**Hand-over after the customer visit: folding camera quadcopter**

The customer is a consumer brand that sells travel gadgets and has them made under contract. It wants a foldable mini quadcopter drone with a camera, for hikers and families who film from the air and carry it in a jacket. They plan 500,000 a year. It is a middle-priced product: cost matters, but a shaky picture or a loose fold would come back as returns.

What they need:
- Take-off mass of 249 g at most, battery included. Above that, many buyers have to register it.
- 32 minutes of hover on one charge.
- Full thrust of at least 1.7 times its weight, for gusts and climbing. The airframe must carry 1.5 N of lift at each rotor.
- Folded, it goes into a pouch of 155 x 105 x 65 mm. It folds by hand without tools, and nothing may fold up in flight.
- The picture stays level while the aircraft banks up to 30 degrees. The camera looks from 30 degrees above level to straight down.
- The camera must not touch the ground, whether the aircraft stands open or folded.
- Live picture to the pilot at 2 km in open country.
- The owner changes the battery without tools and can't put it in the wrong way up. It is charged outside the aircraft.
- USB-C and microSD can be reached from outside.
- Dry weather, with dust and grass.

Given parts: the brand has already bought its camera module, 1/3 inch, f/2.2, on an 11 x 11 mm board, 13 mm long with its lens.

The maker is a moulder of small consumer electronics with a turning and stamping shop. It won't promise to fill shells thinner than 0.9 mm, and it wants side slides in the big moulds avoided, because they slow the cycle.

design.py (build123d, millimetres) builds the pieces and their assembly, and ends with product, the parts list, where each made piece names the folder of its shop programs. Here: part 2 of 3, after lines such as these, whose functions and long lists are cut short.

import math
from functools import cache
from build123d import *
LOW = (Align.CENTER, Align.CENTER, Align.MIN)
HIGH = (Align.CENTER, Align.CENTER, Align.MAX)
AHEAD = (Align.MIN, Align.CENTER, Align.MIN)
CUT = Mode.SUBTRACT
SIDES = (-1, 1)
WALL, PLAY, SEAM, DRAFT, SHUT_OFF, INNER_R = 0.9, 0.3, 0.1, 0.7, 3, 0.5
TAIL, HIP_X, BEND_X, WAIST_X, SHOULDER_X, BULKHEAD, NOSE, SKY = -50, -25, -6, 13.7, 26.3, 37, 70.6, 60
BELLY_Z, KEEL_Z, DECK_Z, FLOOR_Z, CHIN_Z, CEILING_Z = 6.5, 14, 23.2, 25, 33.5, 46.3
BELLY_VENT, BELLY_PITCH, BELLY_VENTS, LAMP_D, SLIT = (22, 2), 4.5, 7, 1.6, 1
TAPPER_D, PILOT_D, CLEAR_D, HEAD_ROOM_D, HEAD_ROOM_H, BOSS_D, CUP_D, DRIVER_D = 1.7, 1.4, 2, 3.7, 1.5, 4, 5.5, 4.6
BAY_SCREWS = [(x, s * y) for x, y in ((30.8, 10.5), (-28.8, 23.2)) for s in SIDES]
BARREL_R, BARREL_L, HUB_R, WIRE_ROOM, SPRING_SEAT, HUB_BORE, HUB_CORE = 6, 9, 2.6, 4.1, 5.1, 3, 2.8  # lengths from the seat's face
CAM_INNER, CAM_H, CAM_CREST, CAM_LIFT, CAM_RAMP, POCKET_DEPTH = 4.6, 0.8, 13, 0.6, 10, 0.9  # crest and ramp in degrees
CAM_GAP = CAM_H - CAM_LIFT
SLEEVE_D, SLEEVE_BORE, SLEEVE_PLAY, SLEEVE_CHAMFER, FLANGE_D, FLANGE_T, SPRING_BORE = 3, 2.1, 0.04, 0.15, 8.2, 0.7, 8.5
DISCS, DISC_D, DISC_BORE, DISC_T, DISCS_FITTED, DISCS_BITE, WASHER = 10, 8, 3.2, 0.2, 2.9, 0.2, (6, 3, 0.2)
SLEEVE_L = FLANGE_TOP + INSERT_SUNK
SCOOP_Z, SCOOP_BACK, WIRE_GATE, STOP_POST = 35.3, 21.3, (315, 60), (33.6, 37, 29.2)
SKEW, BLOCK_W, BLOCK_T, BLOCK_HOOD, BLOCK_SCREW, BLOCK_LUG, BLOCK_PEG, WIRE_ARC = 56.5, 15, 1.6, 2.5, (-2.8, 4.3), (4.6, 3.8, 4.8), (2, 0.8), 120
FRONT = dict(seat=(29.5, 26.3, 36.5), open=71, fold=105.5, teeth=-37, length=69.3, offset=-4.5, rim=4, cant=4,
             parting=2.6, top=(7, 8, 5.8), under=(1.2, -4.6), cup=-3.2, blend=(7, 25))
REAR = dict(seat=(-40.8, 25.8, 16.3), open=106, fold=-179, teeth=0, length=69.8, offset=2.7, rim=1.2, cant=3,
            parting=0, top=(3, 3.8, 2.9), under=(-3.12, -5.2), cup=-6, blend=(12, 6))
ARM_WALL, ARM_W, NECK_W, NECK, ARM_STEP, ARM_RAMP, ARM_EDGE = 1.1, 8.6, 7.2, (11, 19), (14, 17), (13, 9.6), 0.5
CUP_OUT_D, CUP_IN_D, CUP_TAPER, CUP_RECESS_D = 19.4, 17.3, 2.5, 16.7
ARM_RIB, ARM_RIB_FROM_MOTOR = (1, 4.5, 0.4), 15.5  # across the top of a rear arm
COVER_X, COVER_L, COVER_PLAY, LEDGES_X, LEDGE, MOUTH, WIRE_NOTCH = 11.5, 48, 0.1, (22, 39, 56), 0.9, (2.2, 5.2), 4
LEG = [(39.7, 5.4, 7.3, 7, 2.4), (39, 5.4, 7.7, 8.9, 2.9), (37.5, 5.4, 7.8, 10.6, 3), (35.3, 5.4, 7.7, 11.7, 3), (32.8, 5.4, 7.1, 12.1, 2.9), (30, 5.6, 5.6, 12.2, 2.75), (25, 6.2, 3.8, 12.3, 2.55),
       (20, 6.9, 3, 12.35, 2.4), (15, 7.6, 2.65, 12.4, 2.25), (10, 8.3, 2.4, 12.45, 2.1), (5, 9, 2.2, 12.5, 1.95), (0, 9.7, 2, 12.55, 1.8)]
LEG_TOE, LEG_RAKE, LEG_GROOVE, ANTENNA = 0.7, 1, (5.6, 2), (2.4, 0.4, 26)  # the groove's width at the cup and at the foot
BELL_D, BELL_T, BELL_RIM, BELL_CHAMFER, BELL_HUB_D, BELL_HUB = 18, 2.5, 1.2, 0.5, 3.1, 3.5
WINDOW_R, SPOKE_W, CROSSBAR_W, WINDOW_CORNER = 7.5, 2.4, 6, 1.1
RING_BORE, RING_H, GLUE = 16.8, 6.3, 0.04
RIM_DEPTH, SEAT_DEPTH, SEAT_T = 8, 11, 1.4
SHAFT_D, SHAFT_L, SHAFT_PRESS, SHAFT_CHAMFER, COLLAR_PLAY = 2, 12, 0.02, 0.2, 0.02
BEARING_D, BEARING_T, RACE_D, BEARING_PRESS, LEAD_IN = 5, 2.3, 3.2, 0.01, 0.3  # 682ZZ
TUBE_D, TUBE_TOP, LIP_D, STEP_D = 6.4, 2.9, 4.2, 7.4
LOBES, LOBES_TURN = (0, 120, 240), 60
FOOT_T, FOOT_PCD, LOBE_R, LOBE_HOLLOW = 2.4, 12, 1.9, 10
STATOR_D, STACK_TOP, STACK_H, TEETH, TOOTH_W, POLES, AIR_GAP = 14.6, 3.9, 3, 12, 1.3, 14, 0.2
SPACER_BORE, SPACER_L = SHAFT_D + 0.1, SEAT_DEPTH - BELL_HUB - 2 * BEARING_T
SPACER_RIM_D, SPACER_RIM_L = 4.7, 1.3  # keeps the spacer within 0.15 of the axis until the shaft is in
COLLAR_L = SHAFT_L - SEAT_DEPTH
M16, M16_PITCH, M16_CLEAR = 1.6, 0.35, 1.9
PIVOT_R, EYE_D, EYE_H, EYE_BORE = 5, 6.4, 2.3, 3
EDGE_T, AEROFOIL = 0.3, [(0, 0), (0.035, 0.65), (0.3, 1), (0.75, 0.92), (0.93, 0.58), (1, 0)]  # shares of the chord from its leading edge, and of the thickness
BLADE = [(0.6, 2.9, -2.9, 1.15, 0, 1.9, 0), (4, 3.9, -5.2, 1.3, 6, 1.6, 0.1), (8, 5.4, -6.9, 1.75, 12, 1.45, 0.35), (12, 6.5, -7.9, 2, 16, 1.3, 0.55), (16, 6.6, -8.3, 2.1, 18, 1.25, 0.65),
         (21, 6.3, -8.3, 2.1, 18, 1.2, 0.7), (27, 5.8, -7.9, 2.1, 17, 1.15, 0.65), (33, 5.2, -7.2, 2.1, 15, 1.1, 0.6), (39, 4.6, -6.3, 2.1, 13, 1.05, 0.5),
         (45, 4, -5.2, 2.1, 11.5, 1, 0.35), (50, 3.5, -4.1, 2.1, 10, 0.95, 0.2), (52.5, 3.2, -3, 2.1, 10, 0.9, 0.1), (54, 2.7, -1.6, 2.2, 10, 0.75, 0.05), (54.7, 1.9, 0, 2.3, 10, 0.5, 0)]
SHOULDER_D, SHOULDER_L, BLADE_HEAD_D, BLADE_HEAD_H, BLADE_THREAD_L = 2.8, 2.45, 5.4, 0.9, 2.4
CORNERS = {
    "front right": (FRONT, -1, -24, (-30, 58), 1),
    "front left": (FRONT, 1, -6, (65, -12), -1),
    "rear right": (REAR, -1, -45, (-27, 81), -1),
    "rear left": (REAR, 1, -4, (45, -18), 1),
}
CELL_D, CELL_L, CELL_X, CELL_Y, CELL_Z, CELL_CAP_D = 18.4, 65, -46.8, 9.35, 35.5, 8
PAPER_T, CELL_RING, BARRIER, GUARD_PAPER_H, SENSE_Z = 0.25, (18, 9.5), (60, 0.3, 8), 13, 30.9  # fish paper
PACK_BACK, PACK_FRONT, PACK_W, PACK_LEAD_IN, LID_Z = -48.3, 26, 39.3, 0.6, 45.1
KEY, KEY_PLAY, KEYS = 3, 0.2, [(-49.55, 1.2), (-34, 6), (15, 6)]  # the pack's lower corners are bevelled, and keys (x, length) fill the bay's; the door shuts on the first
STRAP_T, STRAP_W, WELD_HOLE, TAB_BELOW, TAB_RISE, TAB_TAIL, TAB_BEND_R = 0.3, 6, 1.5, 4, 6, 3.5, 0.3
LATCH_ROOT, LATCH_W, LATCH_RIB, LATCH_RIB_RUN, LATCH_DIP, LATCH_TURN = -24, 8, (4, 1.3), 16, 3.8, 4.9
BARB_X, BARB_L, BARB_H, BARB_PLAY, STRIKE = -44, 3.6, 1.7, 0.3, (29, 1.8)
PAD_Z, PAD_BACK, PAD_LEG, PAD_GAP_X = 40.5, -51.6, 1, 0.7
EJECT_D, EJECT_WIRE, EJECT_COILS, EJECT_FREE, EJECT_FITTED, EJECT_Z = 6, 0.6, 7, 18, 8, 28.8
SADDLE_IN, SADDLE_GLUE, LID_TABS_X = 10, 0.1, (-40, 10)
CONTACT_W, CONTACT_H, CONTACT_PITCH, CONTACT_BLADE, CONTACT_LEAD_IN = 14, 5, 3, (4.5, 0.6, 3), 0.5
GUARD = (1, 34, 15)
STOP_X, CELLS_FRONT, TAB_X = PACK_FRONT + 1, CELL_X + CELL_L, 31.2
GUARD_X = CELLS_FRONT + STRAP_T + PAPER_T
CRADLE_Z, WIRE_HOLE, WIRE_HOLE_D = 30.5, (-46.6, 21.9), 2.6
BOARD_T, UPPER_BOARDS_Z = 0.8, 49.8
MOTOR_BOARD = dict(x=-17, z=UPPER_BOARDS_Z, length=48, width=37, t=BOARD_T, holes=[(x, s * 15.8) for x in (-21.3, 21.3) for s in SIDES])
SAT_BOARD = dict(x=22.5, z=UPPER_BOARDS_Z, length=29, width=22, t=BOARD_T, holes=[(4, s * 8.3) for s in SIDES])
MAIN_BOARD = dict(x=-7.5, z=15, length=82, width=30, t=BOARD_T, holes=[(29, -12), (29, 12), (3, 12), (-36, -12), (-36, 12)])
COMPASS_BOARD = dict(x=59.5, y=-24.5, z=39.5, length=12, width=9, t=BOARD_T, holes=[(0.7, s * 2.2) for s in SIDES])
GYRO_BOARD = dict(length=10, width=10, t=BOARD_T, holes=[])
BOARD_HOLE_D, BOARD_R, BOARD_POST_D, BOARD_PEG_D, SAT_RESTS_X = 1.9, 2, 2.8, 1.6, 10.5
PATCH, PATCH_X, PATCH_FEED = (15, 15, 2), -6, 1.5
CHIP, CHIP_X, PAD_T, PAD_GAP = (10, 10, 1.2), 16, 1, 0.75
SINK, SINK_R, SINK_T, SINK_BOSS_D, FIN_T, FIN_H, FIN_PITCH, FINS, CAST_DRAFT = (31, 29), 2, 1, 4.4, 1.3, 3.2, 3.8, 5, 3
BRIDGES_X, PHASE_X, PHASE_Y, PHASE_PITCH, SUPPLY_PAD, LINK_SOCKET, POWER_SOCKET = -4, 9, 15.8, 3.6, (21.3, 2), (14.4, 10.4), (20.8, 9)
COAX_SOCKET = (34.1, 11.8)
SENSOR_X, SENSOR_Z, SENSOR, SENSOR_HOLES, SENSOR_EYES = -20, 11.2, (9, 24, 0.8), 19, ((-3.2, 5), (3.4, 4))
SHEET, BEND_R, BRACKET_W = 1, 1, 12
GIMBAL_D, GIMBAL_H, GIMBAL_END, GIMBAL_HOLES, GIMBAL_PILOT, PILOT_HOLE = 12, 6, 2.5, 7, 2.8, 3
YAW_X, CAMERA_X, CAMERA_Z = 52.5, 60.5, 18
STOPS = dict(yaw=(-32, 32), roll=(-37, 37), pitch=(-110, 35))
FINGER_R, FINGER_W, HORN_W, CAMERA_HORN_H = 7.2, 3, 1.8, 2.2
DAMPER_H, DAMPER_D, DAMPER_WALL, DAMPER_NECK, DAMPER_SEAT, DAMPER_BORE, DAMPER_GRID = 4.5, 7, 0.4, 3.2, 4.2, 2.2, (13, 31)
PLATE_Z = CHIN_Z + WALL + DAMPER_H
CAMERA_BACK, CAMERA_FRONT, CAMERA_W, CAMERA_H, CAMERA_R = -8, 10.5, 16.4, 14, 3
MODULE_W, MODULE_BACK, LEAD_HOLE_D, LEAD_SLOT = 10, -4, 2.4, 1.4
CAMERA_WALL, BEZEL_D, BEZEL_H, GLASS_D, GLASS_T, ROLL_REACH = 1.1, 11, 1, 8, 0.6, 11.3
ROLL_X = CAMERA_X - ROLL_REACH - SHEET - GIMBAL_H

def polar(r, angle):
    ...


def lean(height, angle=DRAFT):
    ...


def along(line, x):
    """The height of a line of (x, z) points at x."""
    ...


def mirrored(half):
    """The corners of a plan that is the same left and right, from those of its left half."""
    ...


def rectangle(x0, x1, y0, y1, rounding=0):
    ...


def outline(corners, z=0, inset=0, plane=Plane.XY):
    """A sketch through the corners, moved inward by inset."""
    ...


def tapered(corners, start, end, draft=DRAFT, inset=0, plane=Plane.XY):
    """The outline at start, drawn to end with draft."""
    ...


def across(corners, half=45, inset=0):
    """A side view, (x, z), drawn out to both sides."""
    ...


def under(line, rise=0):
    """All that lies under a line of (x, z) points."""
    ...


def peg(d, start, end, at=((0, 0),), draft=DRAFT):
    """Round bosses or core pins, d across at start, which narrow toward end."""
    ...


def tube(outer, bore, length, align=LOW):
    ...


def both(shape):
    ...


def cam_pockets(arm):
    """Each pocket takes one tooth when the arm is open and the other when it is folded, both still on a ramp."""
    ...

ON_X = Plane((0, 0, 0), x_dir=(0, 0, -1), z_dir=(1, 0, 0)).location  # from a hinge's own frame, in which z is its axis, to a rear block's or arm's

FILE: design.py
# ---------------------------------------------------------------- arms

def motor_seat(arm, side=1):
    """From the shank's frame (x along it, from the hinge's seat) to the top of its motor's bell."""
    return Pos(arm["length"], side * arm["offset"], arm["rim"]) * Rot(0, arm["cant"], 0) * Pos(0, 0, RIM_DEPTH)


def underside(arm):
    return [(-8, arm["under"][0]), (NECK[0], arm["under"][0]), (arm["length"] - ARM_RAMP[1], arm["under"][1]), (arm["length"] + CUP_OUT_D / 2 + 1, arm["cup"])]


def topside(arm):
    length, (root, step, far) = arm["length"], arm["top"]
    rim = lambda x: (length + x, arm["rim"] - x * math.tan(math.radians(arm["cant"])))
    return [(-8, root), (ARM_STEP[0], root), (ARM_STEP[1], step), (length - ARM_RAMP[0], far), rim(-ARM_RAMP[1]), rim(CUP_OUT_D / 2 + 1)]


def shank_corners(start, end, less=0):
    """The neck at the root, and the shank that it widens into."""
    return mirrored([(start, NECK_W / 2 - less, 0), (NECK[0], NECK_W / 2 - less, 0), (NECK[1], ARM_W / 2 - less, 0), (end, ARM_W / 2 - less, 0)])


def shank(arm):
    """Shank and cup from outside; they are widest at the parting."""
    length, centre = arm["length"], (arm["length"], arm["offset"])
    with BuildPart() as part:
        for z in (arm["parting"] - 10, arm["parting"], arm["parting"] + 6):
            drop = z - arm["parting"]
            with BuildSketch(Plane.XY.offset(z)) as plan:
                Polygon(*[corner[:2] for corner in shank_corners(0, length, lean(drop))], align=None)
                with Locations(centre):
                    Circle(CUP_OUT_D / 2 - lean(drop, CUP_TAPER if drop < 0 else DRAFT))
                for side, radius in zip((0, -1), arm["blend"]):
                    fillet(plan.vertices().filter_by_position(Axis.X, length - CUP_OUT_D, length - 1).sort_by(Axis.Y)[side], radius)
                fillet(plan.vertices().filter_by_position(Axis.X, NECK[0] - 1, NECK[1] + 1), 30)
        loft(ruled=True)
        top = topside(arm)
        add(across([*underside(arm), top[-1], *[(*corner, 1) for corner in top[-2:0:-1]], top[0]], 20), mode=Mode.INTERSECT)
        flanks = part.faces().filter_by(lambda f: 0 < f.normal_at().Z < 0.05 and f.center().X > 1)
        fillet([e for e in flanks.edges() if e.bounding_box().min.Z > arm["parting"] + 0.2], ARM_EDGE)
    return part.part


def channel(arm):
    """The wires' way, open below, with the ledges of its cover and its mouth in the cup"""
    length, floor, side = arm["length"], arm["under"][1] - 3, -math.copysign(1, arm["offset"])
    start = BARREL_R + 1 if arm is FRONT else NECK[0] - 1
    with BuildPart() as room:
        add(tapered(shank_corners(start, COVER_X + COVER_L + 0.2, ARM_WALL - 0.1), floor, 10))
        add(under(topside(arm), -ARM_WALL), mode=Mode.INTERSECT)
        flanks = room.faces().filter_by(lambda f: abs(f.normal_at().Y) > 0.9)
        fillet([e for e in flanks.edges() if e.bounding_box().min.Z > floor + 1], INNER_R)
        for x in LEDGES_X:
            add(both(tapered(rectangle(x - 0.4, x + 0.4, ARM_W / 2 - ARM_WALL - LEDGE, ARM_W), along(underside(arm), x - 0.4) + ARM_WALL, 10, -DRAFT)), mode=CUT)
        add(tapered(rectangle(length - 12, length - 6.2, *[arm["offset"] + side * y for y in MOUTH]), floor, arm["rim"] - 0.8))
        add(under(topside(arm), -ARM_WALL), mode=Mode.INTERSECT)
        if arm is FRONT:
            add(tapered(rectangle(CAM_INNER - 1, start + 1, -WIRE_NOTCH / 2, WIRE_NOTCH / 2), floor, WIRE_ROOM))
        else:
            near, far, inner, outer = WIRE_ROOM - 2.2, WIRE_ROOM + 0.1, CAM_INNER - 0.9, BARREL_R + PLAY
            slot = [(near, inner), (far, inner), (far, outer), (BARREL_L - 1, outer), (BARREL_L - 1, outer + 3), (far + 0.4, outer + 3), (near, outer - 0.2)]
            add(Rot(0, 0, SKEW - REAR["open"]) * tapered(slot, floor, 1.7))
    return room.part


def cup_rooms(arm, wall=0):
    """The motor's room and the recess for its screws, with the floor between them"""
    rooms, centre = [], [(arm["length"], arm["offset"])]
    for d, start, end, depth, keep in ((CUP_IN_D + 0.1, arm["rim"] + 3, arm["rim"] - 6, SEAT_DEPTH + wall, Keep.TOP), (CUP_RECESS_D + 0.1, arm["cup"] - 3, arm["rim"], SEAT_DEPTH + SEAT_T, Keep.BOTTOM)):
        with BuildPart() as room:
            add(peg(d + 2 * wall, start, end, centre))
            split(bisect_by=Plane(motor_seat(arm) * Pos(0, 0, -depth)), keep=keep)
        rooms.append(room.part)
    return rooms


def screw_places(arm, side=1):
    return [motor_seat(arm, side) * Pos(*polar(FOOT_PCD / 2, a + LOBES_TURN), -SEAT_DEPTH - SEAT_T) for a in LOBES]


def barrel_rooms(arm, bore=HUB_BORE):
    """In the hinge's frame: what is taken from the seat's side (cam pockets, wire room) and from the far side (spring pocket, bore)"""
    with BuildPart() as near:
        add(peg(2 * CAM_INNER, CAM_GAP, WIRE_ROOM))
        add(peg(2 * HUB_R, WIRE_ROOM, CAM_GAP), mode=CUT)
        add(cam_pockets(arm))
    with BuildPart() as far:
        add(peg(SPRING_BORE, SPRING_SEAT, BARREL_L, draft=-DRAFT))
        with Locations((0, 0, SPRING_SEAT)):
            Cylinder(bore / 2, SPRING_SEAT - CAM_GAP, align=HIGH)
            Cone(HUB_BORE / 2, HUB_BORE / 2 + LEAD_IN, LEAD_IN, align=HIGH)
    return near.part, far.part


def leg():
    """It grows out of the front cup's wall and floor, and tapers to its foot."""
    at, ground = Pos(FRONT["length"], FRONT["offset"], 0), -FRONT["seat"][2]
    with BuildPart() as part:
        for z, inner, half, centre, radius in LEG:
            run = math.hypot(centre - inner, half)
            touch = math.degrees(math.atan2(half, inner - centre) - math.acos(radius / run))
            x, y = polar(radius, touch)
            with BuildSketch(Plane(at * Pos(0, 0, ground + z))):
                with BuildLine():
                    Polyline((centre + x, y), (inner, half), (inner, -half), (centre + x, -y))
                    ThreePointArc((centre + x, -y), (centre + radius, 0), (centre + x, y))
                make_face()
        loft()
        heel, toe = LEG[-1][1], sum(LEG[-1][3:])
        add(at * across([(0, ground + heel + LEG_TOE), (heel + LEG_TOE, ground), (toe - LEG_TOE, ground), (2 * toe - LEG_TOE, ground + toe), (toe, SKY), (0, SKY)], 12), mode=Mode.INTERSECT)
    return part.part


def leg_groove():
    """It cores the leg from its inner edge, and takes the antenna"""
    ground, (wide, narrow) = -FRONT["seat"][2], LEG_GROOVE
    top = FRONT["rim"] + RIM_DEPTH - SEAT_DEPTH - SEAT_T - 0.6
    with BuildPart() as groove:
        loft([outline(mirrored([(3, wide / 2 - drawn), (8, narrow / 2 + 0.3 - drawn), (back, narrow / 2 - drawn)]), z) for z, back, drawn in
              ((ground - 1, LEG[-1][3] + 0.4, 0), (top, LEG[-1][3] + 0.4 - lean(top - ground + 1, LEG_RAKE), lean(top - ground, 0.55)))], ruled=True)
    return groove.part.translate((FRONT["length"], FRONT["offset"], 0))


@cache
def build_arm(name, bore):
    """The left one, in its shank's frame: a channel from the hinge's barrel to the motor's cup."""
    arm = FRONT if name == "front" else REAR
    hinge = Location() if arm is FRONT else Rot(0, 0, SKEW - REAR["open"]) * ON_X
    motor_room, recess = cup_rooms(arm)
    with BuildPart() as part:
        add(shank(arm))
        add(recess, mode=CUT)
        if arm is FRONT:
            add([leg(), peg(2 * BARREL_R + 0.1, arm["parting"], BARREL_L), peg(2 * BARREL_R + 0.1, arm["parting"], CAM_GAP)])
            add(leg_groove(), mode=CUT)
        else:
            split(bisect_by=Plane(hinge * Pos(0, 0, CAM_GAP)))
            with BuildPart(mode=Mode.PRIVATE) as barrel:
                with Locations((0, 0, CAM_GAP)):
                    Cylinder(BARREL_R, BARREL_L - CAM_GAP, align=LOW)
                fillet(barrel.edges().group_by(Axis.Z)[-1], 0.8)
            add(hinge * barrel.part)
            x = arm["length"] - ARM_RIB_FROM_MOTOR
            with Locations((x, 0, along(topside(arm), x))):
                Box(*ARM_RIB[:2], 2 * ARM_RIB[2])
        add([motor_room, channel(arm), *[hinge * room for room in barrel_rooms(arm, bore)]], mode=CUT)
        with Locations(motor_seat(arm) * Pos(0, 0, -SEAT_DEPTH - SEAT_T / 2)):
            middle = Cylinder(LIP_D / 2, 1, mode=Mode.PRIVATE).center()
        with Locations(middle):
            Cylinder(LIP_D / 2, 2 * SEAT_T, mode=CUT)
        with Locations(*[(place * Pos(0, 0, SEAT_T / 2)).position for place in screw_places(arm)]):
            Cylinder(M16_CLEAR / 2, 2 * SEAT_T, mode=CUT)
    return part.part


def handed(shape, side):
    with BuildPart() as part:
        add(shape)
        if side < 0:
            mirror(about=Plane.XZ, mode=Mode.REPLACE)
    return part.part


def make_front_arm_left(bore=HUB_BORE):
    return handed(build_arm("front", bore), 1)


def make_front_arm_right():
    return handed(build_arm("front", HUB_BORE), -1)


def make_rear_arm_left(bore=HUB_BORE):
    """x is the hinge's axis."""
    return handed(build_arm("rear", bore).rotate(Axis.Z, REAR["open"] - SKEW), 1)


def make_rear_arm_right():
    return handed(build_arm("rear", HUB_BORE).rotate(Axis.Z, REAR["open"] - SKEW), -1)


def make_arm_cover():
    """It is bonded between the channel's walls"""
    with BuildPart() as part:
        less = ARM_WALL + COVER_PLAY
        extrude(outline(mirrored([(COVER_X, NECK_W / 2 - less), (NECK[1], ARM_W / 2 - less), (COVER_X + COVER_L, ARM_W / 2 - less)])), ARM_WALL, dir=(0, 0, 1))
    return part.part


def make_hinge_sleeve():
    """It goes into the barrel with the springs on it, and its end stops on the insert"""
    with BuildPart() as sleeve:
        Cylinder((SLEEVE_D - SLEEVE_PLAY) / 2, SLEEVE_L, align=LOW)
        chamfer(sleeve.edges().group_by(Axis.Z)[-1], SLEEVE_CHAMFER)
        Cylinder((FLANGE_D - SLEEVE_PLAY) / 2, FLANGE_T, align=LOW)
        Hole(SLEEVE_BORE / 2)
    return sleeve.part


def make_disc_springs():
    height = (DISCS_FITTED + 2 * DISCS_BITE) / DISCS
    cone, pitch = height - DISC_T, height - 0.01
    with BuildPart() as stack:
        with BuildSketch(Plane.XZ):
            for k in range(DISCS):
                low, high = (DISC_D / 2, DISC_BORE / 2) if k % 2 else (DISC_BORE / 2, DISC_D / 2)
                z = (k - DISCS / 2) * pitch
                with BuildLine():
                    Polyline((low, z), (high, z + cone), (high, z + height), (low, z + DISC_T), close=True)
                make_face()
        revolve(axis=Axis.Z)
    return stack.part


# ---------------------------------------------------------------- rotor motors and blades

def bell_windows():
    with BuildSketch() as windows:
        Circle(WINDOW_R)
        Rectangle(BELL_D, CROSSBAR_W, mode=CUT)
        Rectangle(SPOKE_W, BELL_D, mode=CUT)
        fillet(windows.vertices(), WINDOW_CORNER)
    return windows.sketch


def make_bell():
    with BuildPart() as bell:
        Cylinder(BELL_D / 2, BELL_RIM, align=HIGH)
        chamfer(bell.edges().group_by(Axis.Z)[-1], BELL_CHAMFER)
        Cylinder((RING_BORE - GLUE) / 2, BELL_T, align=HIGH)
        chamfer(bell.edges().group_by(Axis.Z)[0], LEAD_IN)
        Cylinder(BELL_HUB_D / 2, BELL_HUB, align=HIGH)
        extrude(bell_windows(), -BELL_T, mode=CUT)
        Hole(SHAFT_D / 2)
        with PolarLocations(PIVOT_R, 2):
            Hole(M16 / 2)
    return bell.part


def make_flux_ring():
    with BuildPart() as ring:
        add(tube(BELL_D, RING_BORE, RING_H))
    return ring.part


def foot_outline():
    """Three lobes joined by hollow arcs."""
    with BuildSketch() as foot:
        with BuildLine():
            for a in LOBES:
                lobe = lambda at, turn: Vector(polar(FOOT_PCD / 2, at)) + Vector(polar(LOBE_R, at + turn))
                ThreePointArc(lobe(a, -90), lobe(a, 0), lobe(a, 90))
                RadiusArc(lobe(a, 90), lobe(a + 120, -90), LOBE_HOLLOW)
        make_face()
    return foot.sketch


def make_motor_base():
    """z = 0 is the foot's underside; both bearings go in from there"""
    with BuildPart() as base:
        extrude(foot_outline(), FOOT_T, dir=(0, 0, 1))
        Cylinder(STEP_D / 2, SEAT_DEPTH - STACK_TOP - STACK_H, align=LOW)
        Cylinder((TUBE_D - GLUE) / 2, SEAT_DEPTH - TUBE_TOP, align=LOW)
        chamfer(base.edges().group_by(Axis.Z)[-1], LEAD_IN)
        Cylinder((BEARING_D - BEARING_PRESS) / 2, SEAT_DEPTH - BELL_HUB, align=LOW, mode=CUT)
        chamfer(base.edges().group_by(Axis.Z)[0].sort_by(SortBy.RADIUS).filter_by(lambda e: e.is_closed), LEAD_IN)
        Hole(LIP_D / 2)
        with PolarLocations(FOOT_PCD / 2, 3):
            Hole(M16 / 2)
    return base.part


def make_bearing_spacer():
    with BuildPart() as part:
        Cylinder(RACE_D / 2, SPACER_L, align=LOW)
        with Locations((0, 0, SPACER_L / 2)):
            Cylinder(SPACER_RIM_D / 2, SPACER_RIM_L)
        Hole(SPACER_BORE / 2)
    return part.part


def make_shaft_collar():
    with BuildPart() as part:
        add(tube(RACE_D, SHAFT_D + COLLAR_PLAY, COLLAR_L))
    return part.part


def make_shaft():
    with BuildPart() as shaft:  # the upper end is pressed into the bell
        Cylinder(SHAFT_D / 2, SHAFT_L, align=LOW)
        with Locations((0, 0, SHAFT_L)):
            Cylinder((SHAFT_D + SHAFT_PRESS) / 2, BELL_HUB, align=HIGH)
        ends = shaft.edges().group_by(Axis.Z)
        chamfer(ends[0] + ends[-1], SHAFT_CHAMFER)
    return shaft.part


def make_stator():
    with BuildPart() as core:
        with BuildSketch():
            Circle(STATOR_D / 2)
            Circle(STATOR_D / 2 - 0.5, mode=CUT)
            with PolarLocations(STATOR_D / 2, TEETH, 180 / TEETH):
                Rectangle(2, 0.8, mode=CUT)
            with PolarLocations(STATOR_D / 2 - 2, TEETH):
                Rectangle(3.4, TOOTH_W)
            Circle(4)
            Circle(TUBE_D / 2, mode=CUT)
        extrude(amount=STACK_H)
    return core.part


def make_winding():
    with BuildPart() as coils:
        with Locations((0, 0, STACK_H / 2)), PolarLocations(5.4, TEETH):
            Box(2.4, 2.1, STACK_H + 1.7)
            Box(2.4, TOOTH_W, STACK_H, mode=CUT)
        with Locations((0, 0, -0.7)):
            add(tube(9, 8, 0.5))
    return coils.part


def make_magnet_ring():
    """Fourteen magnets in a cage; z = 0 is against the bell"""
    inner, outer = STATOR_D / 2 + AIR_GAP, (RING_BORE - GLUE) / 2
    with BuildPart() as magnets:
        Cylinder(outer, STACK_TOP + STACK_H + 0.3 - BELL_T, align=HIGH)
        Hole(inner)
        with Locations((0, 0, BELL_T - STACK_TOP + 0.3)), PolarLocations(inner, POLES):
            Box(3, 0.7, 5, align=HIGH, mode=CUT)
    return magnets.part


def blade_face(row, side):
    """Points (y, z) from the leading to the trailing edge: on a section's upper face (side 1), its lower one (-1) or its camber line (0)."""
    _, lead, trail, z, pitch, thick, camber = row
    rise = lean(lead - trail, pitch)
    return [(lead + (trail - lead) * u, z + (0.5 - u) * rise + 4 * camber * u * (1 - u) + side * (EDGE_T + (thick - EDGE_T) * share) / 2) for u, share in AEROFOIL]


def build_blade(hand):
    with BuildPart() as blade:
        for row in BLADE:
            lower, upper = [blade_face(row, side) for side in SIDES]
            with BuildSketch(Plane.YZ.offset(row[0])):
                with BuildLine():
                    Spline(*upper)
                    Line(upper[-1], lower[-1])
                    Spline(*lower[::-1])
                    Line(lower[0], upper[0])
                make_face()
        loft()
        Cylinder(EYE_D / 2, EYE_H, align=LOW)
        Hole(EYE_BORE / 2)
        if hand < 0:
            mirror(about=Plane.XZ, mode=Mode.REPLACE)
    return blade.part


def make_blade_ccw():
    return build_blade(1)


def make_blade_cw():
    return build_blade(-1)


def cross_recess(size, top):
    with BuildPart() as cross:
        with Locations((0, 0, top)):
            Cone(size / 5, size / 2, size / 3, align=HIGH)
        with GridLocations(size * 1.25, size * 1.25, 2, 2):
            Box(size, size, 20, mode=CUT)
    return cross.part


def make_blade_screw():
    """z = 0 is the shoulder, which seats on the bell."""
    with BuildPart() as screw:
        with Locations((0, 0, SHOULDER_L)):
            Cylinder(BLADE_HEAD_D / 2, BLADE_HEAD_H, align=LOW)
        fillet(screw.edges().group_by(Axis.Z)[-1], 0.5)
        Cylinder(SHOULDER_D / 2, SHOULDER_L, align=LOW)
        Cylinder(M16 / 2, BLADE_THREAD_L, align=HIGH)
        add(cross_recess(2.6, SHOULDER_L + BLADE_HEAD_H), mode=CUT)
    return screw.part


def pan_screw(d, length, head_d, head_h):
    with BuildPart() as screw:
        Cylinder(head_d / 2, head_h, align=LOW)
        chamfer(screw.edges().group_by(Axis.Z)[-1], head_h * 0.4)
        Cylinder(d / 2, length, align=HIGH)
        chamfer(screw.edges().group_by(Axis.Z)[0], d / 8)
        add(cross_recess(head_d / 2, head_h), mode=CUT)
    return screw.part


# ---------------------------------------------------------------- battery

PACK_Z, PACK_L = FLOOR_Z + PLAY, PACK_FRONT - PACK_BACK


def pack_tub(inset=0):
    """It narrows toward its floor, and its lower corners are bevelled."""
    half, foot = PACK_W / 2, PACK_W / 2 - KEY
    corners = [(PACK_BACK, half, 0), (PACK_FRONT - PACK_LEAD_IN, half, 0), (PACK_FRONT, half - PACK_LEAD_IN, 0)]
    with BuildPart() as part:
        add(tapered(mirrored(corners[:1] + [(PACK_FRONT, half, 0)] if inset else corners), LID_Z + inset, PACK_Z + inset, 0.5, inset))
        extrude(outline([(-foot, PACK_Z), (foot, PACK_Z), (foot + 2 * KEY, PACK_Z + 2 * KEY), (foot + 2 * KEY, SKY), (-foot - 2 * KEY, SKY), (-foot - 2 * KEY, PACK_Z + 2 * KEY)], PACK_BACK - 1, inset, Plane.YZ),
                PACK_L + 2, dir=(1, 0, 0), mode=Mode.INTERSECT)
    return part.part


def saddle(x, width, root, tip, thickness):
    """A web across both cells, with room for its glue."""
    with BuildPart() as web:
        add(tapered(rectangle(x - thickness / 2, x + thickness / 2, -width / 2, width / 2), root, tip))
        with Locations(*[Location((x, s * CELL_Y, CELL_Z), (0, 90, 0)) for s in SIDES]):
            Cylinder(CELL_D / 2 + SADDLE_GLUE, 2 * thickness, mode=CUT)
    return web.part


def pack_notches():
    """For the socket in the front wall, and for the latch to dip in at the back."""
    with BuildPart() as notches:
        add(tapered(rectangle(PACK_FRONT - 2, PACK_FRONT + 1, -(CONTACT_W + PLAY) / 2, (CONTACT_W + PLAY) / 2), CELL_Z - CONTACT_H / 2 - 0.1, LID_Z + 1, -SHUT_OFF))
        add(tapered(rectangle(PACK_BACK - 1, PACK_BACK + 2, -LATCH_W / 2 - PLAY, LATCH_W / 2 + PLAY), LID_Z - LATCH_DIP, LID_Z + 1, -SHUT_OFF))
    return notches.part


def make_battery_case():
    with BuildPart() as room:
        add(pack_tub(WALL))
        fillet(room.edges(), INNER_R)
        for x in (CELL_X + SADDLE_IN, CELLS_FRONT - SADDLE_IN):
            add(saddle(x, PACK_W, PACK_Z, PACK_Z + 5, 1.2), mode=CUT)
        with Locations((CELLS_FRONT + SADDLE_GLUE, 0, PACK_Z)):  # a sill that stops the cells in a knock on the nose
            Box(1.2, PACK_W, CELL_Z - GUARD[2] / 2 - 0.2 - PACK_Z, align=AHEAD, mode=CUT)
    with BuildPart() as case:
        add(pack_tub())
        add([room.part, pack_notches()], mode=CUT)
    return case.part

def make_battery_lid():
    """The latch is a tongue of the lid: its barb stands in a window of the bay's roof until a finger presses the pad, behind the door."""
    top, rib_z, rib_end = LID_Z + WALL, LID_Z - LATCH_RIB[1], LATCH_ROOT + LATCH_RIB_RUN
    leg_x, drawn = PACK_BACK - PAD_GAP_X, lean(LID_Z - PAD_Z + PAD_LEG)
    with BuildPart() as lid:
        with Locations((PACK_BACK, 0, LID_Z)):
            Box(PACK_L, PACK_W, WALL, align=AHEAD)
        chamfer(lid.edges().filter_by(Axis.Z).group_by(Axis.X)[-1], PACK_LEAD_IN)
        with Locations(*[(PACK_BACK, s * (LATCH_W + SLIT) / 2, LID_Z) for s in SIDES]):
            Box(LATCH_ROOT - PACK_BACK, SLIT, WALL, align=AHEAD, mode=CUT)
        with BuildPart(mode=Mode.PRIVATE) as pad:
            add(across([(PACK_BACK, top), (leg_x - PAD_LEG + drawn, top), (leg_x - PAD_LEG, PAD_Z), (PAD_BACK, PAD_Z), (PAD_BACK, PAD_Z - PAD_LEG), (leg_x - drawn, PAD_Z - PAD_LEG), (leg_x, LID_Z), (PACK_BACK, LID_Z)]))
            add(tapered(rectangle(PAD_BACK - 1, PACK_BACK + 1, -LATCH_W / 2, LATCH_W / 2), top, PAD_Z - 2, SHUT_OFF), mode=Mode.INTERSECT)
        add(pad.part)
        add(across([(BARB_X, top), (BARB_X + BARB_L, top), (BARB_X + 0.8, top + BARB_H), (BARB_X, top + BARB_H)], LATCH_W / 2))
        # Two ribs under the tongue, which run on into the lid between two saddles that are bonded to the cells
        for s in SIDES:
            with Locations((0, s * (LATCH_RIB[0] - WALL) / 2)):
                add(across([(leg_x - 0.5, LID_Z), (leg_x - 0.5, LID_Z - PAD_LEG), (BARB_X, rib_z), (rib_end, rib_z), (rib_end, LID_Z)], WALL / 2))
        for x in (LATCH_ROOT + 1, rib_end):
            add(saddle(x, 2 * CELL_Y, LID_Z, rib_z, 1.2))
        # A tongue that closes the front wall over the socket, and tabs that set the lid in the case
        with BuildPart(mode=Mode.PRIVATE) as tongue:
            add(tapered(rectangle(PACK_FRONT - 1.1, PACK_FRONT - 0.05, -CONTACT_W, CONTACT_W), LID_Z, CELL_Z + CONTACT_H / 2 + 0.1))
            add(pack_notches().translate((0, 0, 3)), mode=Mode.INTERSECT)
        add(tongue.part)
        with Locations(*[(x, s * (PACK_W / 2 - WALL - 0.6), LID_Z) for x in LID_TABS_X for s in SIDES]):
            Box(8, WALL, 1.5, align=HIGH)
    return lid.part


def make_ejector_spring():
    with BuildPart() as spring:
        add(tube(EJECT_D, EJECT_D - 2 * EJECT_WIRE, EJECT_FITTED))
    return spring.part


def make_cell():
    """A flat-topped 18650: its cap is level with the insulating ring on the can's rim."""
    with BuildPart() as cell:
        Cylinder(CELL_D / 2, CELL_L - PAPER_T, align=LOW)
        chamfer(cell.edges().filter_by(GeomType.CIRCLE), 0.2)
        Cylinder(CELL_CAP_D / 2, CELL_L, align=LOW)
    return cell.part


def bent_strip(reach, height, width, t=SHEET, radius=BEND_R):
    """An L of sheet: its foot runs along x from the origin, and the inside of its upright stands at reach."""
    with BuildPart() as strip:
        with BuildSketch(Plane.XZ) as side:
            Polygon((0, 0), (reach + t, 0), (reach + t, height), (reach, height), (reach, t), (0, t), align=None)
            fillet(side.vertices().sort_by_distance((reach, t, 0))[0], radius)
            fillet(side.vertices().sort_by_distance((reach + t, 0, 0))[0], radius + t)
        extrude(amount=width / 2, both=True)
    return strip.part


def strap_outline(length, welds):
    """A busbar; each hole parts the current between two spot welds."""
    with BuildSketch() as strap:
        RectangleRounded(length, STRAP_W, 1.5)
        with Locations(*[(x, 0) for x in welds]):
            Circle(WELD_HOLE / 2, mode=CUT)
    return strap.sketch


def make_cell_link():
    with BuildPart() as link:
        extrude(strap_outline(2 * CELL_Y + STRAP_W, (-CELL_Y, CELL_Y)), STRAP_T)
    return link.part


def make_cell_tab():
    """z = 0 is welded to the cell. The tail stands through a notch of the protection board, and is soldered on its open face."""
    with BuildPart() as tab:
        add(bent_strip(TAB_RISE, TAB_TAIL, STRAP_W, STRAP_T, TAB_BEND_R))
        extrude(strap_outline(2 * TAB_BELOW, ()), STRAP_T)
        Hole(WELD_HOLE / 2)
    return tab.part


def block(length, width, height):
    with BuildPart() as part:
        Box(length, width, height, align=LOW)
    return part.part


def make_guard_board():
    with BuildPart() as part:
        Box(*GUARD, align=(Align.MIN, Align.CENTER, Align.CENTER))
        with Locations(*[(0, s * CELL_Y, TAB_RISE) for s in SIDES]):
            Box(GUARD[0], STRAP_W + PLAY, GUARD[2], align=AHEAD, mode=CUT)
        with Locations(*[(GUARD[0], s * 12, 0) for s in SIDES]):
            Box(1, 5, 6, align=(Align.MIN, Align.CENTER, Align.CENTER))
    return part.part


def make_board_insulator():
    """It covers the board's back, and is pierced for the balancing wire."""
    with BuildPart() as paper:
        Box(PAPER_T, GUARD[1], GUARD_PAPER_H, align=(Align.MAX, Align.CENTER, Align.MIN))
        with Locations(Location((0, 0, SENSE_Z - CELL_Z + GUARD[2] / 2), (0, 90, 0))):
            Hole(0.5)
    return paper.part


BLADES_Y = [(k - 1.5) * CONTACT_PITCH for k in range(4)]


def make_pack_socket():
    """x = 0 is the mating face; each slot has a funnel."""
    length, thick, high = CONTACT_BLADE
    with BuildPart() as socket:
        Box(PACK_FRONT - GUARD_X - GUARD[0], CONTACT_W, CONTACT_H, align=(Align.MAX, Align.CENTER, Align.CENTER))
        with Locations(*[(0, y, 0) for y in BLADES_Y]):
            Box(length + 0.5, thick, high + 0.2, align=(Align.MAX, Align.CENTER, Align.CENTER), mode=CUT)
        chamfer([edge for mouth in socket.faces().sort_by(Axis.X)[-1].inner_wires() for edge in mouth.edges()], CONTACT_LEAD_IN)
    return socket.part


def make_bay_plug():
    """Two blades for each pole; the battery's leads are soldered on top."""
    with BuildPart() as plug:
        with Locations(*[(0, y, 0) for y in BLADES_Y]):
            Box(*CONTACT_BLADE, align=(Align.MAX, Align.CENTER, Align.CENTER))
        chamfer(plug.edges().group_by(Axis.X)[0], 0.2)
        Box(STOP_X - PACK_FRONT, CONTACT_W + 4, CONTACT_H + 2, align=(Align.MIN, Align.CENTER, Align.CENTER))
        Box(TAB_X + 1 - PACK_FRONT, CONTACT_W, CONTACT_H, align=(Align.MIN, Align.CENTER, Align.CENTER))
    return plug.part


# ---------------------------------------------------------------- boards and sensors

def bare_board(board):
    with BuildPart() as part:
        with BuildSketch():
            RectangleRounded(board["length"], board["width"], BOARD_R)
            for hole in board["holes"]:
                with Locations(hole):
                    Circle(BOARD_HOLE_D / 2, mode=CUT)
        extrude(amount=board["t"])
    return part.part


def make_motor_board():
    return bare_board(MOTOR_BOARD)


def make_satellite_board():
    return bare_board(SAT_BOARD)


def make_main_board():
    return bare_board(MAIN_BOARD)


def make_compass_board():
    return bare_board(COMPASS_BOARD)


def make_gyro_board():
    return bare_board(GYRO_BOARD)


def make_patch_antenna():
    with BuildPart() as patch:
        Box(*PATCH, align=LOW)
        chamfer(patch.edges().filter_by(Axis.Z), 1.2)
        with Locations((0, PATCH_FEED, PATCH[2])):
            Cylinder(1.2, 0.4, align=LOW)
    return patch.part


def tail_socket(length, width, height, mouth):
    """x = 0 is its open end."""
    with BuildPart() as part:
        Box(length, width, height, align=AHEAD)
        with Locations((0, 0, height / 2)):
            Box(length - 1, *mouth, align=(Align.MIN, Align.CENTER, Align.CENTER), mode=CUT)
    return part.part


SINK_HOLES = [(x - CHIP_X, y) for x, y in MAIN_BOARD["holes"][:3]]
SINK_RISE = CHIP[2] + PAD_GAP


def make_heat_sink(drilled=True):
    """z = 0 lies on the thermal pad; the fins hang down, and three bosses stand up to the board."""
    with BuildPart() as sink:
        with BuildSketch():
            RectangleRounded(*SINK, SINK_R)
        extrude(amount=-SINK_T, taper=CAST_DRAFT)
        with BuildSketch(Plane.XY.offset(-SINK_T)):
            with GridLocations(0, FIN_PITCH, 1, FINS):
                SlotOverall(SINK[0] - 1, FIN_T)
        extrude(amount=-FIN_H, taper=CAST_DRAFT)
        add(peg(SINK_BOSS_D, 0, SINK_RISE, SINK_HOLES, CAST_DRAFT))
        if drilled:
            with Locations(*SINK_HOLES):
                Hole(CLEAR_D / 2)
    return sink.part


def make_down_sensor():
    """A camera and an infrared ranger on one board; z = 0 is its underside."""
    with BuildPart() as sensor:
        Box(*SENSOR, align=LOW)
        with GridLocations(0, SENSOR_HOLES, 1, 2):
            Hole(BOARD_HOLE_D / 2)
        for y, d in SENSOR_EYES:
            with Locations((0, y, 0)):
                Box(d + 1, d + 1, 2, align=HIGH)
                Cylinder(d / 2, SENSOR_Z - BELLY_Z - 0.3, align=HIGH)
    return sensor.part


# ---------------------------------------------------------------- gimbal

FINGER_L, PLATE_W, PLATE_EAR_R = GIMBAL_H + 2 * SHEET, 9, 3.6
# From each motor's axis to the inside of the other leg, the stops of the motor under its foot, and the bearing and length of the finger on its upright
YAW_ARM = dict(reach=YAW_X - ROLL_X, height=PLATE_Z - GIMBAL_H - SHEET - CAMERA_Z, stops=STOPS["yaw"], bearing=-90, finger=FINGER_L)
ROLL_ARM = dict(reach=CAMERA_W / 2 + GIMBAL_H, height=ROLL_REACH, stops=STOPS["roll"], bearing=0, finger=SHEET + GIMBAL_H - 0.5)


def motor_holes():
    """A gimbal motor's pilot and its two screws."""
    with BuildSketch() as holes:
        Circle(PILOT_HOLE / 2)
        with GridLocations(0, GIMBAL_HOLES, 1, 2):
            Circle(M16_CLEAR / 2)
    return holes.sketch


def horns(stops, middle=0):
    """Two horns, each flat against the finger when that has turned so far from the middle."""
    with BuildSketch() as pair:
        for side, angle in zip(SIDES, stops):
            with Locations(Rot(0, 0, middle + angle) * Pos(0, side * (FINGER_W + HORN_W) / 2)):
                Rectangle(FINGER_R + SHEET, HORN_W, align=(Align.MIN, Align.CENTER))
    return pair.sketch


def plate_outline():
    with BuildSketch() as plate:
        with GridLocations(0, DAMPER_GRID[1], 1, 2):
            SlotCenterToCenter(DAMPER_GRID[0], 2 * PLATE_EAR_R)
        Rectangle(PLATE_W, DAMPER_GRID[1])
        fillet(plate.vertices().filter_by_position(Axis.X, -5, 5), 1.5)
        with GridLocations(*DAMPER_GRID, 2, 2):
            Circle(DAMPER_NECK / 2, mode=CUT)
    return plate.sketch


def make_gimbal_plate():
    with BuildPart() as plate:
        extrude(plate_outline(), SHEET)
        with Locations(Location((0, 0, SHEET), (180, 0, 0))):
            add(bent_strip(FINGER_R, FINGER_L, FINGER_W))
        extrude(motor_holes(), SHEET, mode=CUT)
    return plate.part


def build_bracket(reach, height, stops, bearing, finger):
    """An L of sheet: one motor's rotor lies under its foot, which has its horns; the next motor's stator and finger are inside its upright."""
    upright = Plane((reach + SHEET, 0, SHEET + height), x_dir=(0, 0, 1), z_dir=(-1, 0, 0)).location * Rot(0, 0, bearing)
    with BuildPart() as bracket:
        add(bent_strip(reach, SHEET + height, BRACKET_W))
        extrude(horns(stops, 180), SHEET)
        with Locations(upright):
            add(bent_strip(FINGER_R, finger, FINGER_W))
        for place in (Location(), upright):
            with Locations(place):
                Cylinder(BRACKET_W / 2, SHEET, align=LOW)
            extrude(place * motor_holes(), SHEET, mode=CUT)
    return bracket.part


def make_yaw_arm():
    return build_bracket(**YAW_ARM)


def make_roll_arm():
    return build_bracket(**ROLL_ARM)


def gimbal_motor_half(rotor):
    """z = 0 is the mounting face of either half."""
    with BuildPart() as half:
        Cylinder(GIMBAL_D / 2, GIMBAL_END, align=LOW)
        Cylinder(GIMBAL_PILOT / 2, 0.6, align=HIGH)
        with GridLocations(0, GIMBAL_HOLES, 1, 2):
            Hole(M16 / 2)
        with Locations((0, 0, GIMBAL_END)):
            gap = GIMBAL_H - 2 * GIMBAL_END
            if rotor:
                add(tube(GIMBAL_D, GIMBAL_D - 2, gap - 0.2))
                Cylinder(0.98, gap + 1.5, align=LOW)
            else:
                Cylinder(GIMBAL_D / 2 - 1.2, gap - 0.2, align=LOW)
        if not rotor:
            with Locations((0, 0, 0.45)):
                Cylinder(1, GIMBAL_H, align=LOW, mode=CUT)
    return half.part


def make_damper():
    """A thin-walled ball; z = 0 lies on the nose deck."""
    neck, seat, bore, top = DAMPER_NECK / 2, DAMPER_SEAT / 2, DAMPER_BORE / 2, DAMPER_H + SHEET
    barb, tip = seat + 0.4, 0.8
    with BuildPart() as damper:
        with BuildSketch(Plane.XZ):
            with BuildLine():
                Polyline((seat, DAMPER_H), (neck, DAMPER_H), (neck, top), (barb, top), (neck, top + tip), (bore, top + tip), (bore, DAMPER_H))
                ThreePointArc((bore, DAMPER_H), (DAMPER_D / 2 - DAMPER_WALL, DAMPER_H / 2), (bore, 0))
                Polyline((bore, 0), (bore, -WALL - tip), (neck, -WALL - tip), (barb, -WALL), (neck, -WALL), (neck, 0), (seat, 0))
                ThreePointArc((seat, 0), (DAMPER_D / 2, DAMPER_H / 2), (seat, DAMPER_H))
            make_face()
        revolve(axis=Axis.Z)
    return damper.part


def camera_side(inset=0):
    with BuildSketch(Plane.XZ) as side:
        with Locations(((CAMERA_FRONT + CAMERA_BACK) / 2, 0)):
            Rectangle(CAMERA_FRONT - CAMERA_BACK - 2 * inset, CAMERA_H - 2 * inset)
        fillet(side.vertices().group_by(Axis.X)[0], CAMERA_R - inset)
        fillet(side.vertices().group_by(Axis.X)[-1], 1.4 - inset)
    return side.sketch


def make_camera_housing():
    """Its origin is on the pitch axis; it is open to the right."""
    inner, drawn = CAMERA_W / 2 - CAMERA_WALL, lean(CAMERA_W, 0.55)
    with BuildPart() as housing:
        with BuildSketch(Plane.XZ.offset(CAMERA_WALL - CAMERA_W / 2)):  # the pitch stops
            add(horns([-angle for angle in STOPS["pitch"][::-1]]))
            Circle(GIMBAL_D / 2 + PLAY, mode=CUT)
        extrude(amount=CAMERA_HORN_H + CAMERA_WALL, dir=(0, 1, 0))
        loft([Pos(0, CAMERA_W / 2, 0) * camera_side(-drawn), Pos(0, -inner, 0) * camera_side()], ruled=True)
        with Locations(Plane.YZ.offset(CAMERA_FRONT - 0.5)):
            Cylinder(BEZEL_D / 2, BEZEL_H + 0.5, align=LOW)
        with BuildPart(mode=CUT):
            loft([Pos(0, inner, 0) * camera_side(CAMERA_WALL + drawn), Pos(0, -inner, 0) * camera_side(CAMERA_WALL)], ruled=True)
            for s in SIDES:  # two rails that the module is bonded between
                add(tapered(rectangle(-2, 2, s * (MODULE_W / 2 + 0.1), s * CAMERA_H), -inner, inner - 2, 0.55, plane=Plane.XZ), mode=CUT)
        with Locations(Plane.YZ.offset(CAMERA_FRONT + BEZEL_H)):
            CounterBoreHole(GLASS_D / 2 - 0.8, GLASS_D / 2 + 0.1, GLASS_T, BEZEL_H + CAMERA_WALL + 0.3)
        extrude(Plane((0, inner, 0), x_dir=(0, 0, 1), z_dir=(0, 1, 0)) * motor_holes(), CAMERA_WALL, mode=CUT)
    return housing.part


def make_camera_lid():
    """The leads slip into its hole through a slot from the rear edge."""
    with BuildPart() as lid:
        extrude(camera_side(), CAMERA_WALL, dir=(0, -1, 0))
        with BuildSketch(Plane.XZ):
            Circle(LEAD_HOLE_D / 2)
            Rectangle(-CAMERA_BACK, LEAD_SLOT, align=(Align.MAX, Align.CENTER))
        extrude(amount=CAMERA_WALL, mode=CUT)
    return lid.part


def make_camera_module():
    """Sensor board, lens holder and lens barrel; it looks along z."""
    with BuildPart() as module:
        with Locations((0, 0, MODULE_BACK)):
            Box(11, 11, 1, align=LOW)
            Box(MODULE_W, MODULE_W, 7, align=LOW)
            Cylinder(4, CAMERA_FRONT - CAMERA_WALL - 0.3 - MODULE_BACK, align=LOW)
    return module.part


def disc(d, t):
    with BuildPart() as part:
        Cylinder(d / 2, t, align=LOW)
    return part.part


# ---------------------------------------------------------------- places

def at_seat(corner, bearing):
    arm, side = CORNERS[corner][:2]
    x, y, z = arm["seat"]
    return Pos(x, side * y, z) * Rot(0, 0, side * bearing)


def at_hinge(corner, height=0):
    """On the hinge's axis, so far from the face of its seat."""
    return (at_seat(corner, 0) if corner in FRONTS else at_seat(corner, SKEW) * ON_X) * Pos(0, 0, height)


def at_arm(corner):
    return at_seat(corner, CORNERS[corner][0]["open"])


def at_cover(corner):
    (x0, z0), (x1, z1) = underside(CORNERS[corner][0])[1:3]
    return at_arm(corner) * Pos(x0, 0, z0) * Rot(0, math.degrees(math.atan2(z0 - z1, x1 - x0)), 0) * Pos(-x0, 0, 0)


def at_motor(corner, depth=0):
    return at_arm(corner) * motor_seat(*CORNERS[corner][:2]) * Pos(0, 0, -depth)


def at_rotor(corner, depth=0):
    arm, side, crossbar = CORNERS[corner][:3]
    return at_motor(corner, depth) * Rot(0, 0, crossbar - side * arm["open"])


def at_pivot(corner, k):
    return at_rotor(corner) * Rot(0, 0, 180 * k) * Pos(PIVOT_R, 0, 0)


def at_blade(corner, k):
    return at_pivot(corner, k) * Pos(0, 0, 0.05) * Rot(0, 0, CORNERS[corner][3][k])


FRONTS, REARS = list(CORNERS)[:2], list(CORNERS)[2:]
UP = Rot(180, 0, 0)  # for a screw that is driven upward


def at_board(board, x=0, y=0, z=0):
    return Pos(board["x"] + x, board.get("y", 0) + y, board["z"] + z)


def face(at, x_dir, z_dir):
    return Plane(at, x_dir=x_dir, z_dir=z_dir).location


# The gimbal motors' mounting faces, in the order yaw, roll, pitch
STATOR_FACES = [face((YAW_X, 0, PLATE_Z), (-1, 0, 0), (0, 0, -1)), face((ROLL_X, 0, CAMERA_Z), (0, 1, 0), (1, 0, 0)), face((CAMERA_X, ROLL_ARM["reach"], CAMERA_Z), (1, 0, 0), (0, -1, 0))]
ROTOR_FACES = [Pos(YAW_X, 0, PLATE_Z - GIMBAL_H), face((ROLL_X + GIMBAL_H, 0, CAMERA_Z), (0, 1, 0), (-1, 0, 0)), face((CAMERA_X, CAMERA_W / 2, CAMERA_Z), (0, 0, 1), (0, 1, 0))]
AT_CAMERA = Pos(CAMERA_X, 0, CAMERA_Z)
AT_GYRO = face((CAMERA_X + MODULE_BACK, 0, CAMERA_Z), (0, -1, 0), (-1, 0, 0))


def at_antenna(corner):
    """On a flank of the leg's groove, beside its back."""
    side, (height, _, _, nose, _) = CORNERS[corner][1], LEG[-2]
    return at_arm(corner) * Pos(FRONT["length"] + nose - 1, side * (FRONT["offset"] + (LEG_GROOVE[1] - ANTENNA[1]) / 2 - 0.06), height - FRONT["seat"][2]) * Rot(side * 0.5, -LEG_RAKE, 0)


def point(place, x=0, y=0, z=0):
    return [round(v, 3) for v in (place * Pos(x, y, z)).position]


def way(place, x=0, y=0, z=1):
    return [round(v, 5) for v in (place * Pos(x, y, z)).position - place.position]


# ---------------------------------------------------------------- wiring

WIRE_D, COAX_D, SUPPLY_D, FEED_D, LEAD_D, FINE_D, SOCKET_H = 0.8, 0.8, 1.6, 0.7, 0.5, 0.35, 2
LOFT_Z, ARCH_Z, DUCT_X, DUCT_Y, WRAP_R = 48.7, 53.2, -28, 21.3, 3.5  # on the bay's roof; over the motor board; between bay and canopy; round a hinge's hub
STRANDS = [(-0.4, 0.4), (0, -0.3), (0.4, 0.4), (0, 1.1)]  # where three phases and a coaxial lead lie in their bundle


def on(body, *corners, place=Location()):
    return [(body, (place * Pos(*corner)).position) for corner in corners]


def cable(d, colour, corners):
    """Straight runs between the corners, each of them bent to a little over three diameters."""
    spots = [spot for _, spot in corners]
    runs = [b - a for a, b in zip(spots, spots[1:])]
    through = [(corners[0][0], spots[0], runs[0])]
    for (body, spot), before, behind in zip(corners[1:], runs, runs[1:]):
        reach = max(3.05 * d * math.tan(math.radians(before.get_angle(behind)) / 2), 0.3 * min(before.length, behind.length, 6))
        through += [(body, spot - before.normalized() * reach, before), (body, spot + behind.normalized() * reach, behind)]
    through.append((corners[-1][0], spots[-1], runs[-1]))
    return {"d": d, "finish": f"{colour} rubber", "through": [[body, [round(v, 2) for v in spot], [round(v, 3) for v in run.normalized()]] for body, spot, run in through]}


def left_or_right(corner, body, *corners, place=Location()):
    """Corners that are given for the left side."""
    return on(body, *[(x, CORNERS[corner][1] * y, z) for x, y, z in corners], place=place)


def through_front_hinge(corner, wide, high):
    """From the arm's channel, the long way round the hub so that folding gives slack, down into the seat and out through its gate."""
    wrap = lambda bearing, z: (*polar((WRAP_R + 0.8 * wide) / math.cos(math.radians(30)), bearing), z + high)
    inside = left_or_right(corner, f"{corner} arm", (20, wide, 3.7 + high), (5, wide - 0.8, 2.4 + high), wrap(56, 2.2), wrap(116, 1), place=at_arm(corner))
    return inside + left_or_right(corner, "frame", wrap(240, -1), wrap(296, -2.6), (*polar(9 + wide, WIRE_GATE[0] + 6), high - 3.5), place=at_seat(corner, 0))


def through_rear_hinge(corner, wide, high):
    """Through the barrel's side, round the hub and out through the block's slot, which lies midway between open and folded."""
    block = at_seat(corner, SKEW)
    path = left_or_right(corner, f"{corner} arm", (20, wide, high - 1), (11, wide + 1, high - 0.5), place=at_arm(corner))
    path += left_or_right(corner, f"{corner} arm", (3 - wide, 6.5, high - 1), (2.6 - wide, 1.9, -2.8), place=block)
    return path + left_or_right(corner, "frame", (-0.8, 2 * wide - 0.3, -3.7), (-6.2, 1.5 + 2 * wide, -3.7), place=block)


def motor_wire(corner, phase):
    arm, (wide, high) = CORNERS[corner][0], STRANDS[phase]
    mouth, (x, y, _) = wide - math.copysign(sum(MOUTH) / 2, arm["offset"]), arm["seat"]
    pad_x = MOTOR_BOARD["x"] + BRIDGES_X + math.copysign(PHASE_X, x) + (phase - 1) * PHASE_PITCH
    path = left_or_right(corner, f"{corner} arm", (-4.4, 0.9 * mouth, -7.8), (-6.4, mouth, high - 10.1), (-14, mouth, high - 10.3), place=at_motor(corner))
    if arm is FRONT:
        lane = PHASE_Y + 1 - 2 * wide
        path += through_front_hinge(corner, wide, high) + left_or_right(corner, "frame", (34 + wide, lane, 39), (34 + wide, lane, LOFT_Z + high), (18, lane, LOFT_Z + high), (8, lane, ARCH_Z))
    else:
        # They slant forward along the bay's leg, to where the canopy leaves them the widest gap
        (hole_x, hole_y), riser, crest = WIRE_HOLE, BAY_SCREWS[-1][0] - 5 + phase, DUCT_X + phase
        path += through_rear_hinge(corner, wide, high) + left_or_right(corner, "frame", (hole_x + wide, hole_y + high, FLOOR_Z - 4), (hole_x + wide, hole_y + high, FLOOR_Z + 2.2), (riser - 5, hole_y + 0.6 + wide, FLOOR_Z + 1.4),
                                                                      (riser, DUCT_Y + 0.2, FLOOR_Z + 2), (crest, DUCT_Y + 0.1, LID_Z - 2), (crest, DUCT_Y - 0.2, ARCH_Z))
    return cable(WIRE_D, ("black", "grey", "white")[phase], path + left_or_right(corner, "frame", (pad_x, PHASE_Y, ARCH_Z), (pad_x, PHASE_Y, MOTOR_BOARD["z"] + BOARD_T)))


def antenna_lead(corner):
    """From the leg, under the motor's floor and into the channel."""
    length, offset, under = FRONT["length"], FRONT["offset"], MAIN_BOARD["z"] - 1.4
    path = left_or_right(corner, f"{corner} arm", (length + 11, offset + 0.1, -6.2), (length + 9.5, offset, -2.9), (length + 2, offset + 2, -2.9), (length - 6, offset + 3.2, -1.6), (length - 13, offset + 3.7, -1.2), place=at_arm(corner))
    path += through_front_hinge(corner, *STRANDS[3])
    return cable(COAX_D, "grey", path + left_or_right(corner, "frame", (33, 17.5, FLOOR_Z + 3), (33, 17, under - 0.5), (MAIN_BOARD["x"] + COAX_SOCKET[0], COAX_SOCKET[1], under)))


def cores(d, colours, corners, across=(0, 1.1, 0)):
    """Wires that run side by side."""
    shift = lambda k: Vector(across) * d * (k - (len(colours) - 1) / 2)
    return [cable(d, colour, [(body, spot + shift(k)) for body, spot in corners]) for k, colour in enumerate(colours)]
